We fit out 19-inch network cabinets, and customers keep asking where to put routers, modems and small switches that have no rack ears.
We need a fixed cantilever shelf, one rack unit high, that hangs from the two front posts alone.

1. It fits racks to IEC 60297 / EIA-310: panel width 482.6 mm, unit height 44.45 mm, 450 mm clear between the posts. The outer holes of a unit are 31.75 mm apart in height and 465.1 ±1.6 mm apart across. They are 9.5 mm square and take M6 cage nuts.
2. It carries 15 kg of equipment, spread over the shelf, for years without a lasting set.
3. Under that load nothing reaches into the unit below.
4. Equipment up to 380 mm wide and 220 mm deep goes in from the front and can't slide off the sides or back. The shelf reaches no more than 300 mm behind the posts.
5. Air must reach the underside of the equipment: at least 8% of the shelf's area is open.
6. Cables can be tied along both sides with ties up to 4.8 mm wide.
7. Its metal is earthed to the post without a separate wire, at under 0.1 ohm.
8. It is for indoor use, in light grey to match our cabinets. Edges that hands and cables touch must not cut.
9. One person can exchange it from the front with a screwdriver, leaving the neighbouring units in place.
10. It weighs no more than 1.5 kg, because we ship many to a carton.
11. We need 20,000 a year, at no more than 6 euros each with fixings.
12. The maker is a sheet-metal shop. Its deburring tumbler takes nothing longer than 300 mm, and its operators can load fixtures but have no time to measure or adjust.

# The design

**What hangs on the ears**

The brief asks for 15 kg, spread over the shelf. That is 147 N. With the load at mid-depth, 123 mm behind the posts' front faces, the moment is 147 x 0.123 = 18.1 Nm, or 9 Nm a side.

The load presses the top of each ear against its post and pulls the bottom away. If the ear pivots at the upper screw, the lower one holds 9.05 / 0.03175 = 285 N. That is little for an M6 screw, but it tries to fold the ear further. The fold between side and ear is therefore the critical place, and the deck is a separate problem of sag.

**One sheet or three pieces**

A single folded sheet would need no joints, but it has one thickness throughout. The screw's pull acts about 11 mm from the middle of the side wall, which gives 3.15 Nm. I assume that the lower 17 mm of the fold carries it. At 2 mm thick the section modulus is 17 x 2² / 6 = 11.3 mm³ and the stress about 280 MPa. At 1.5 mm it is about 490 MPa, and at 1 mm about 1,100. So the ears want at least 2 mm, but a slotted and lipped deck of 2 mm weighs 1.75 kg alone, over the limit for the whole shelf.

I split it: a 1 mm tray on two 2 mm side brackets. The steel is then 0.87 kg for the tray and 0.37 kg for the brackets, about 1.2 kg in all.

**Brackets that are tallest at the post**

The brackets are S355MC, a forming steel that yields at 355 MPa, against the 280 MPa at the fold. The shelf's own weight, and screws 0.8 mm further out, raise that to about 325 MPa, too close to the yield to rest on an assumed 17 mm. Each bracket has an upright web, a flange turned inward under the tray, and an ear turned outward.

The web is 34 mm high for the front 90 mm, then slopes down to 26 mm, since the moment falls toward the rear. Its weakest section passes through the flange's relief and the front cable-tie hole. The section modulus there is about 205 mm³, so 74 N x 114 mm gives 41 MPa.

The flange stops 12 mm short of the front, so the ear's fold can run the web's full 34 mm. A round-ended relief, 4 mm wide, keeps the web from tearing where the flange's fold stops. The ear reaches 9.65 mm below the web to take in the lower screw. A notch with a 2.5 mm radius ends the fold there, as a sharp one would crack.

The webs are 445 mm apart over their outer faces, which leaves 2.5 mm a side between the posts. The holes are oblongs of 10.5 x 7 mm. Even with powder in them, each lets its screw sit 1.1 mm inward of nominal and more outward; the posts' scatter needs 0.8 mm a side.

**A thin deck that stays in its unit**

The deck spans 405 mm between the flanges. As a flat 1 mm sheet under 147 N it would sag 5WL³ / 384EI = 29 mm, but there is only 11.65 mm between its underside and the ears' lower edge. A flat 1.5 mm sheet would sag about 9 mm, but the shelf would weigh 1.53 kg and keep raw edges front and back.

I keep 1 mm, in HC340LA cold-rolled steel, and fold both long edges into 10 mm lips. Each lip ends in an open hem, 6 mm long on its inner side, which stiffens it and gives hands and cables a rounded edge. With 20 mm of deck, a lip has a second moment of about 380 mm⁴. Carrying half the load, it sags 0.8 mm.

The rear lip turns up and stops equipment from sliding off. The front lip turns down, so equipment slides in over it. The lower edge of the front lip is 2.65 mm above the ears' lower edge, enough for its sag.

**Air through the deck**

Forty round-ended slots of 35 x 8 mm open just under a tenth of the deck. They lie at 45 degrees on a 40 mm pitch. Set square at that pitch, they would leave bridges of 5 mm end to end; slanted, they leave 20 mm. A plain band about 63 mm wide stays between the front and rear fields.

**Joining without measuring**

Screws or rivets would add parts, handling and heads on the deck. Spot welds need only a flat lap, and here it is 16 mm wide. Five a side hold the tray. The deck bears directly on the flanges, so the welds don't hang the load.

Four pegs, 3 mm across and pushed 0.6 mm out of the deck, drop into 3.3 mm holes in the flanges. They locate the tray, so nobody measures. Its sides stay 2 mm from the webs, clear of the brackets' 1.6 mm inside radius.

**Tools for 20,000 a year**

Cut blanks and a press brake would need little tooling, but each shelf has eight folds, so at least 160,000 hand-fed strokes a year. Progressive dies suit the labour limit and the price better.

The tray's coil is as wide as the unfolded tray is deep, about 279 mm, and its edges become the hems. Each hem stops 3 mm from the deck to leave room for the folding nose. The two brackets use the same flat blank, folded opposite ways. Blank corners are rounded to 1 mm, because sharp punch corners would chip.

The brackets fit the tumbler. The tray, at 437 mm, does not, so its burrs are brushed off.

**Powder, earth and bought parts**

After welding, the body gets 80 microns of light grey powder. Powder insulates, so a 12 mm pad round the lower screw on each ear's front face stays bare. A toothed washer bites the pad and connects it through screw and cage nut to the post. The spot welds connect the tray.

The bought parts are four M6 screws, four cage nuts, two plastic washers for the upper holes and two toothed ones, DIN 6798 A 6.4, for the lower.

**Order of assembly**

Pin both brackets by their ear holes in the welding fixture. Lower the tray between the webs until its pegs drop in, and clamp it. Weld the ends of each lap, then between them. Brush, clean, mask the pads, coat and bake. Try the shelf in a rack gauge and pack it with its fixings.

**Check against the brief**

1. Rack fit: met. The panel is 482.6 x 43.65 mm, the body 445 mm wide, and the oblongs cover the posts' scatter.
2. 15 kg without a set: not shown. The hand figure at the fold is 280 to 325 MPa, against a yield of 355. The width of fold that really carries the pull must be worked out, and the shelf load-tested, before release.
3. Clear of the unit below: the front lip meets it by calculation. The deck between the lips is to be tested; I expect it to dish 3 to 6 mm in its 11.65 mm of room.
4. Equipment and depth: met. There is 441 mm between the webs and 246 mm in front of the rear hem. The shelf reaches 248 mm behind the posts' faces.
5. Open area: met, at over 9%.
6. Cable ties: met, with three 6 mm holes in the rear half of each side. A fourth, near the ear, is only 10 mm behind the post's front face, so the post may cover it.
7. Earth under 0.1 ohm: to be tested.
8. Colour: light grey, RAL 7035; the buyer has yet to confirm that it matches the cabinets. Indoor use: met, with 80 microns of powder. Edges: hemmed, tumbled or brushed; to be checked on first pieces.
9. Exchange: met. With the equipment off and four screws out, the shelf slides straight forward inside its own unit. The screws are not captive.
10. Mass: met, at about 1.2 kg.
11. Price: not costed. Quotes for the shelf, its tools and its fixings must show whether it keeps to 6 euros. The shared bracket blank, the thin deck and the spot welds serve it.
12. Shop limits: met. The brackets fit the tumbler, the tray is brushed, and pegs and pins replace measuring.

The main weakness is a load at the rear edge. Equipment standing on the last 100 mm has a lever of 198 mm instead of 123, so 1.6 times the moment. The hand figure at the fold is then 450 to 500 MPa, above the yield, so the ears may keep a small set. That stays open. Brackets of 3 mm would bring the figure to about 200 MPa and the shelf to about 1.4 kg; until they are drawn, the instructions should ask for heavy equipment toward the front. The visible dishing of a 1 mm deck is open too: if it leaves a set or uses up its room, the plain band needs a pressed rib.

design.py (build123d, millimetres) builds the pieces and their assembly, and ends with product, the parts list, where each made piece names the folder of its shop programs. Its other words: bodies: what moves as one, the first standing still; joins: how the copies of a body hold; order: each copy with the way it comes from, and how far; stands: false if it is held, hung or bolted down; mounted: what a wall, door or bench holds; carries: the load of its use; yearly: how many are made in a year; spec: the ratings, loads, sizes and flows of such a product; tools: tool points with their payload.

FILE: design.py
"""1U cantilever rack shelf: a slotted tray, spot welded onto two side brackets with ears."""
from math import radians, tan

from build123d import *


# Rack face: IEC 60297 / EIA-310, 19 inch, 1U. The ears lie at +y, the front of the rack.
PANEL_W = 482.6
PANEL_H = 43.65
SCREWS_X = 465.1
SCREWS_Z = 31.75
OBLONG_L, OBLONG_W = 10.5, 7  # for M6
OBLONG_INSET = 0.75  # the inner arc's centre lies this far inside the screw, for posts that stand close
EARTH_PAD_D = 12  # bare of powder on each ear's front face, round the lower screw, for a toothed washer

# Shelf
DEPTH = 250
INSIDE_W = 441
BEND_R = 1.6  # inside, all folds
CORNER_R = 1  # on all blanks: sharp punch corners would chip

# Brackets
BRACKET_T = 2
WEB_H = 34
LOW_WEB_H = 26
TALL_L = 90
SLOPE = 45
FLANGE_W = 20
FLANGE_L = 238  # stops short of the ear, so that the ear's fold can run the web's full height
RELIEF_W = 4  # round-ended, so that the web doesn't tear where the flange's fold stops
NOTCH_W, NOTCH_R = 5, 2.5  # under the ear's fold: a narrow, sharp notch would crack
TIE_D = 6
TIE_Z = LOW_WEB_H / 2
TIE_REAR, TIE_PITCH, TIE_COUNT = 16, 40, 3
TIE_FRONT = 12
PEG_HOLE_D = 3.3  # in the flange: the tray's pegs set the width for welding

# Tray
TRAY_T = 1
LIP_H = 10  # both lips
HEM_L, HEM_R = 6, 0.8  # an open hem on the inner side stiffens each lip and rounds it for hands and cables
TRAY_GAP = 2  # to each web: the deck's edge clears the brackets' inside radius
VENT_L, VENT_W, VENT_ANGLE = 35, 8, -45
VENT_PITCH, VENT_COLUMNS, VENT_ROWS = 40, 10, 2
VENT_FIELD_Y = 65  # middle of the front field; the rear one lies opposite
PEG_D = 3  # half-sheared pits in the deck
PEG_H = 0.6  # the peg under each pit locates the tray for welding
PEG_X, PEG_Y = 208, 100

# Derived
TRAY_W = INSIDE_W - 2 * TRAY_GAP
LIP_FOLD = BEND_R + TRAY_T  # outside radius of the tray's folds
LIP_FOLD_Y = DEPTH / 2 - LIP_FOLD
HEM_FOLD = HEM_R + TRAY_T  # outside radius of the hems
LIP_FLAT = LIP_H - LIP_FOLD - HEM_FOLD
EAR_W = (PANEL_W - INSIDE_W) / 2
EAR_DROP = PANEL_H - WEB_H  # the ear reaches this far below the flange
FOLD = BEND_R + BRACKET_T  # outside radius of a bracket's folds
EAR_FOLD_Y = DEPTH / 2 - FOLD
FLANGE_END_Y = FLANGE_L - DEPTH / 2
HEEL_Y = FLANGE_END_Y + RELIEF_W  # from here to the ear the web reaches down to the flange's underside
TALL_Y = DEPTH / 2 - TALL_L
LOW_Y = TALL_Y - (WEB_H - LOW_WEB_H) / tan(radians(SLOPE))
TIE_YS = [TIE_REAR - DEPTH / 2 + i * TIE_PITCH for i in range(TIE_COUNT)] + [DEPTH / 2 - TIE_FRONT]
OBLONG_X = (SCREWS_X - INSIDE_W + OBLONG_L - OBLONG_W) / 2 - OBLONG_INSET
OBLONG_ZS = [PANEL_H / 2 - EAR_DROP + side * SCREWS_Z / 2 for side in (-1, 1)]
PEG_HOLE_X = PEG_X - INSIDE_W / 2


def make_tray():
    """Origin: the middle of the deck's underside."""
    with BuildPart() as tray:
        # Deck with two fields of vent slots
        with BuildSketch():
            Rectangle(TRAY_W, 2 * LIP_FOLD_Y)
            with Locations((0, -VENT_FIELD_Y), (0, VENT_FIELD_Y)):
                with GridLocations(VENT_PITCH, VENT_PITCH, VENT_COLUMNS, VENT_ROWS):
                    SlotOverall(VENT_L, VENT_W, rotation=VENT_ANGLE, mode=Mode.SUBTRACT)
        extrude(amount=TRAY_T)

        # The rear lip is folded up and the front lip down; each is hemmed toward the deck
        ends = tray.faces().sort_by(Axis.Y)
        for side, end, outermost in ((-1, ends[0], -1), (1, ends[-1], 0)):
            fold_z = TRAY_T / 2 - side * (TRAY_T / 2 + BEND_R)
            hem_z = fold_z - side * LIP_FLAT
            revolve(end, Axis((0, side * LIP_FOLD_Y, fold_z), (-1, 0, 0)), 90)
            extrude(tray.faces().sort_by(Axis.Z)[outermost], LIP_FLAT)
            revolve(tray.faces().sort_by(Axis.Z)[outermost],
                    Axis((0, side * (DEPTH / 2 - HEM_FOLD), hem_z), (-1, 0, 0)), 180)
            extrude(tray.faces(Select.LAST).filter_by(Plane.XY)[0], HEM_L - HEM_FOLD)
            fillet(tray.faces(Select.LAST).filter_by(Plane.XY)[0].edges().filter_by(Axis.Y), CORNER_R)

        # Locating pegs and their pits
        for z, mode in ((0, Mode.ADD), (TRAY_T, Mode.SUBTRACT)):
            with BuildSketch(Plane.XY.offset(z)):
                with GridLocations(2 * PEG_X, 2 * PEG_Y, 2, 2):
                    Circle(PEG_D / 2)
            extrude(amount=-PEG_H, mode=mode)
    return tray.part


def make_right_bracket():
    """Origin: at mid-depth, where the web's inner face meets the flange's underside."""
    rear = -DEPTH / 2
    with BuildPart() as bracket:
        # Web with its step, the flange's relief, the heel at the ear, and cable-tie holes
        with BuildSketch(Plane.YZ):
            with BuildLine():
                FilletPolyline((EAR_FOLD_Y, WEB_H), (TALL_Y, WEB_H), (LOW_Y, LOW_WEB_H), (rear, LOW_WEB_H),
                               (rear, FOLD), radius=CORNER_R)
                Line((rear, FOLD), (FLANGE_END_Y, FOLD))
                RadiusArc((FLANGE_END_Y, FOLD), (HEEL_Y, FOLD), RELIEF_W / 2)
                FilletPolyline((HEEL_Y, FOLD), (HEEL_Y, 0), (EAR_FOLD_Y, 0), radius=CORNER_R)
                Line((EAR_FOLD_Y, 0), (EAR_FOLD_Y, WEB_H))
            make_face()
            with Locations([(y, TIE_Z) for y in TIE_YS]):
                Circle(TIE_D / 2, mode=Mode.SUBTRACT)
        extrude(amount=BRACKET_T)

        # Flange, folded inward, with the holes for the tray's pegs
        bottom = bracket.faces().filter_by(Plane.XY).sort_by(SortBy.AREA)[-1]
        revolve(bottom, Axis((-BEND_R, 0, FOLD), (0, 1, 0)), 90)
        with BuildSketch() as flange:
            with Locations((-BEND_R, rear)):
                Rectangle(FLANGE_W - FOLD, FLANGE_L, align=(Align.MAX, Align.MIN))
            fillet(flange.vertices().group_by(Axis.X)[0], CORNER_R)
            with Locations((PEG_HOLE_X, -PEG_Y), (PEG_HOLE_X, PEG_Y)):
                Circle(PEG_HOLE_D / 2, mode=Mode.SUBTRACT)
        extrude(amount=BRACKET_T)

        # Ear, folded outward: the 19-inch rack face
        with BuildSketch(Plane.XY.offset(-EAR_DROP)):
            with Locations((FOLD, EAR_FOLD_Y)):
                Circle(FOLD)
                Circle(BEND_R, mode=Mode.SUBTRACT)
                Rectangle(FOLD, FOLD, align=(Align.MAX, Align.MIN), mode=Mode.INTERSECT)
            with Locations((FOLD, DEPTH / 2)):
                Rectangle(EAR_W - FOLD, BRACKET_T, align=(Align.MIN, Align.MAX))
        extrude(amount=PANEL_H)

        # The notch under the fold, two oblong holes, and the ear's corners
        with BuildSketch(Plane.XZ.offset(-DEPTH / 2)) as notch:
            Rectangle(NOTCH_W, EAR_DROP, align=(Align.MIN, Align.MAX))
            fillet(notch.vertices().sort_by_distance((NOTCH_W, 0, 0))[0], NOTCH_R)
            with Locations([(OBLONG_X, z) for z in OBLONG_ZS]):
                SlotOverall(OBLONG_L, OBLONG_W)
        extrude(amount=FOLD, mode=Mode.SUBTRACT)
        corners = bracket.edges().filter_by(Axis.Y)
        fillet(corners.group_by(Axis.X)[-1] + corners.group_by(Axis.Z)[0].sort_by(Axis.X)[:1], CORNER_R)
    return bracket.part


def make_left_bracket():
    """The same blank, folded the other way."""
    return mirror(make_right_bracket(), Plane.YZ)


if __name__ == "__main__":
    assembly = Compound(children=[
        Location((-INSIDE_W / 2, 0, EAR_DROP)) * make_left_bracket(),  # Left bracket-1
        Location((INSIDE_W / 2, 0, EAR_DROP)) * make_right_bracket(),  # Right bracket-1
        Location((0, 0, EAR_DROP + BRACKET_T)) * make_tray(),  # Tray-1
    ])

STEEL = "structural steel S355"
TRAY_GRADE = "HC340LA, EN 10268, cold-rolled coil"
BRACKET_GRADE = "S355MC, EN 10149-2, pickled coil"
GREY = "#d7d9d6 paint"  # powder coat in light grey, RAL 7035
RATED_KG = 15

product = {
    "name": "1U fixed cantilever rack shelf",
    "yearly": 20000,
    "pieces": {
        "Tray": {"folder": "tray", "material": STEEL, "finish": GREY},
        "Left bracket": {"folder": "left_bracket", "material": STEEL, "finish": GREY},
        "Right bracket": {"folder": "right_bracket", "material": STEEL, "finish": GREY},
    },
    "bodies": {"shelf": ["Left bracket-1", "Right bracket-1", "Tray-1"]},
    # Five resistance spot welds a side, through deck and flange
    "joins": [["Tray-1", "Left bracket-1", "weld"], ["Tray-1", "Right bracket-1", "weld"]],
    "order": [
        {"put": ["Left bracket-1", "Right bracket-1"]},  # pinned by their oblongs in the welding fixture
        {"put": ["Tray-1"], "from": [0, 0, 1], "travel": PANEL_H},
    ],
    "stands": False,
    # Only the ears are held, each by two M6 screws and washers in the posts' cage nuts
    # The lower washers are toothed, DIN 6798 A 6.4: they bite the bare pads and earth the shelf
    "mounted": ["Left bracket-1", "Right bracket-1"],
    "carries": [{"on": ["Tray-1"], "newtons": round(RATED_KG * 9.81)}],  # spread over the deck
    "spec": {
        "size": [PANEL_W, DEPTH, PANEL_H],
        "grams": 1200,
        "rated_kg": RATED_KG,
        "mates": [["Left bracket-1", "rack 19 1U"], ["Right bracket-1", "rack 19 1U"]],
        # The four screws, which are loose and not drawn, come out, and the shelf is drawn forward by its front lip
        "swap": {"pull": [0, 1, 0], "grip": "Tray-1", "tools": True},
    },
}
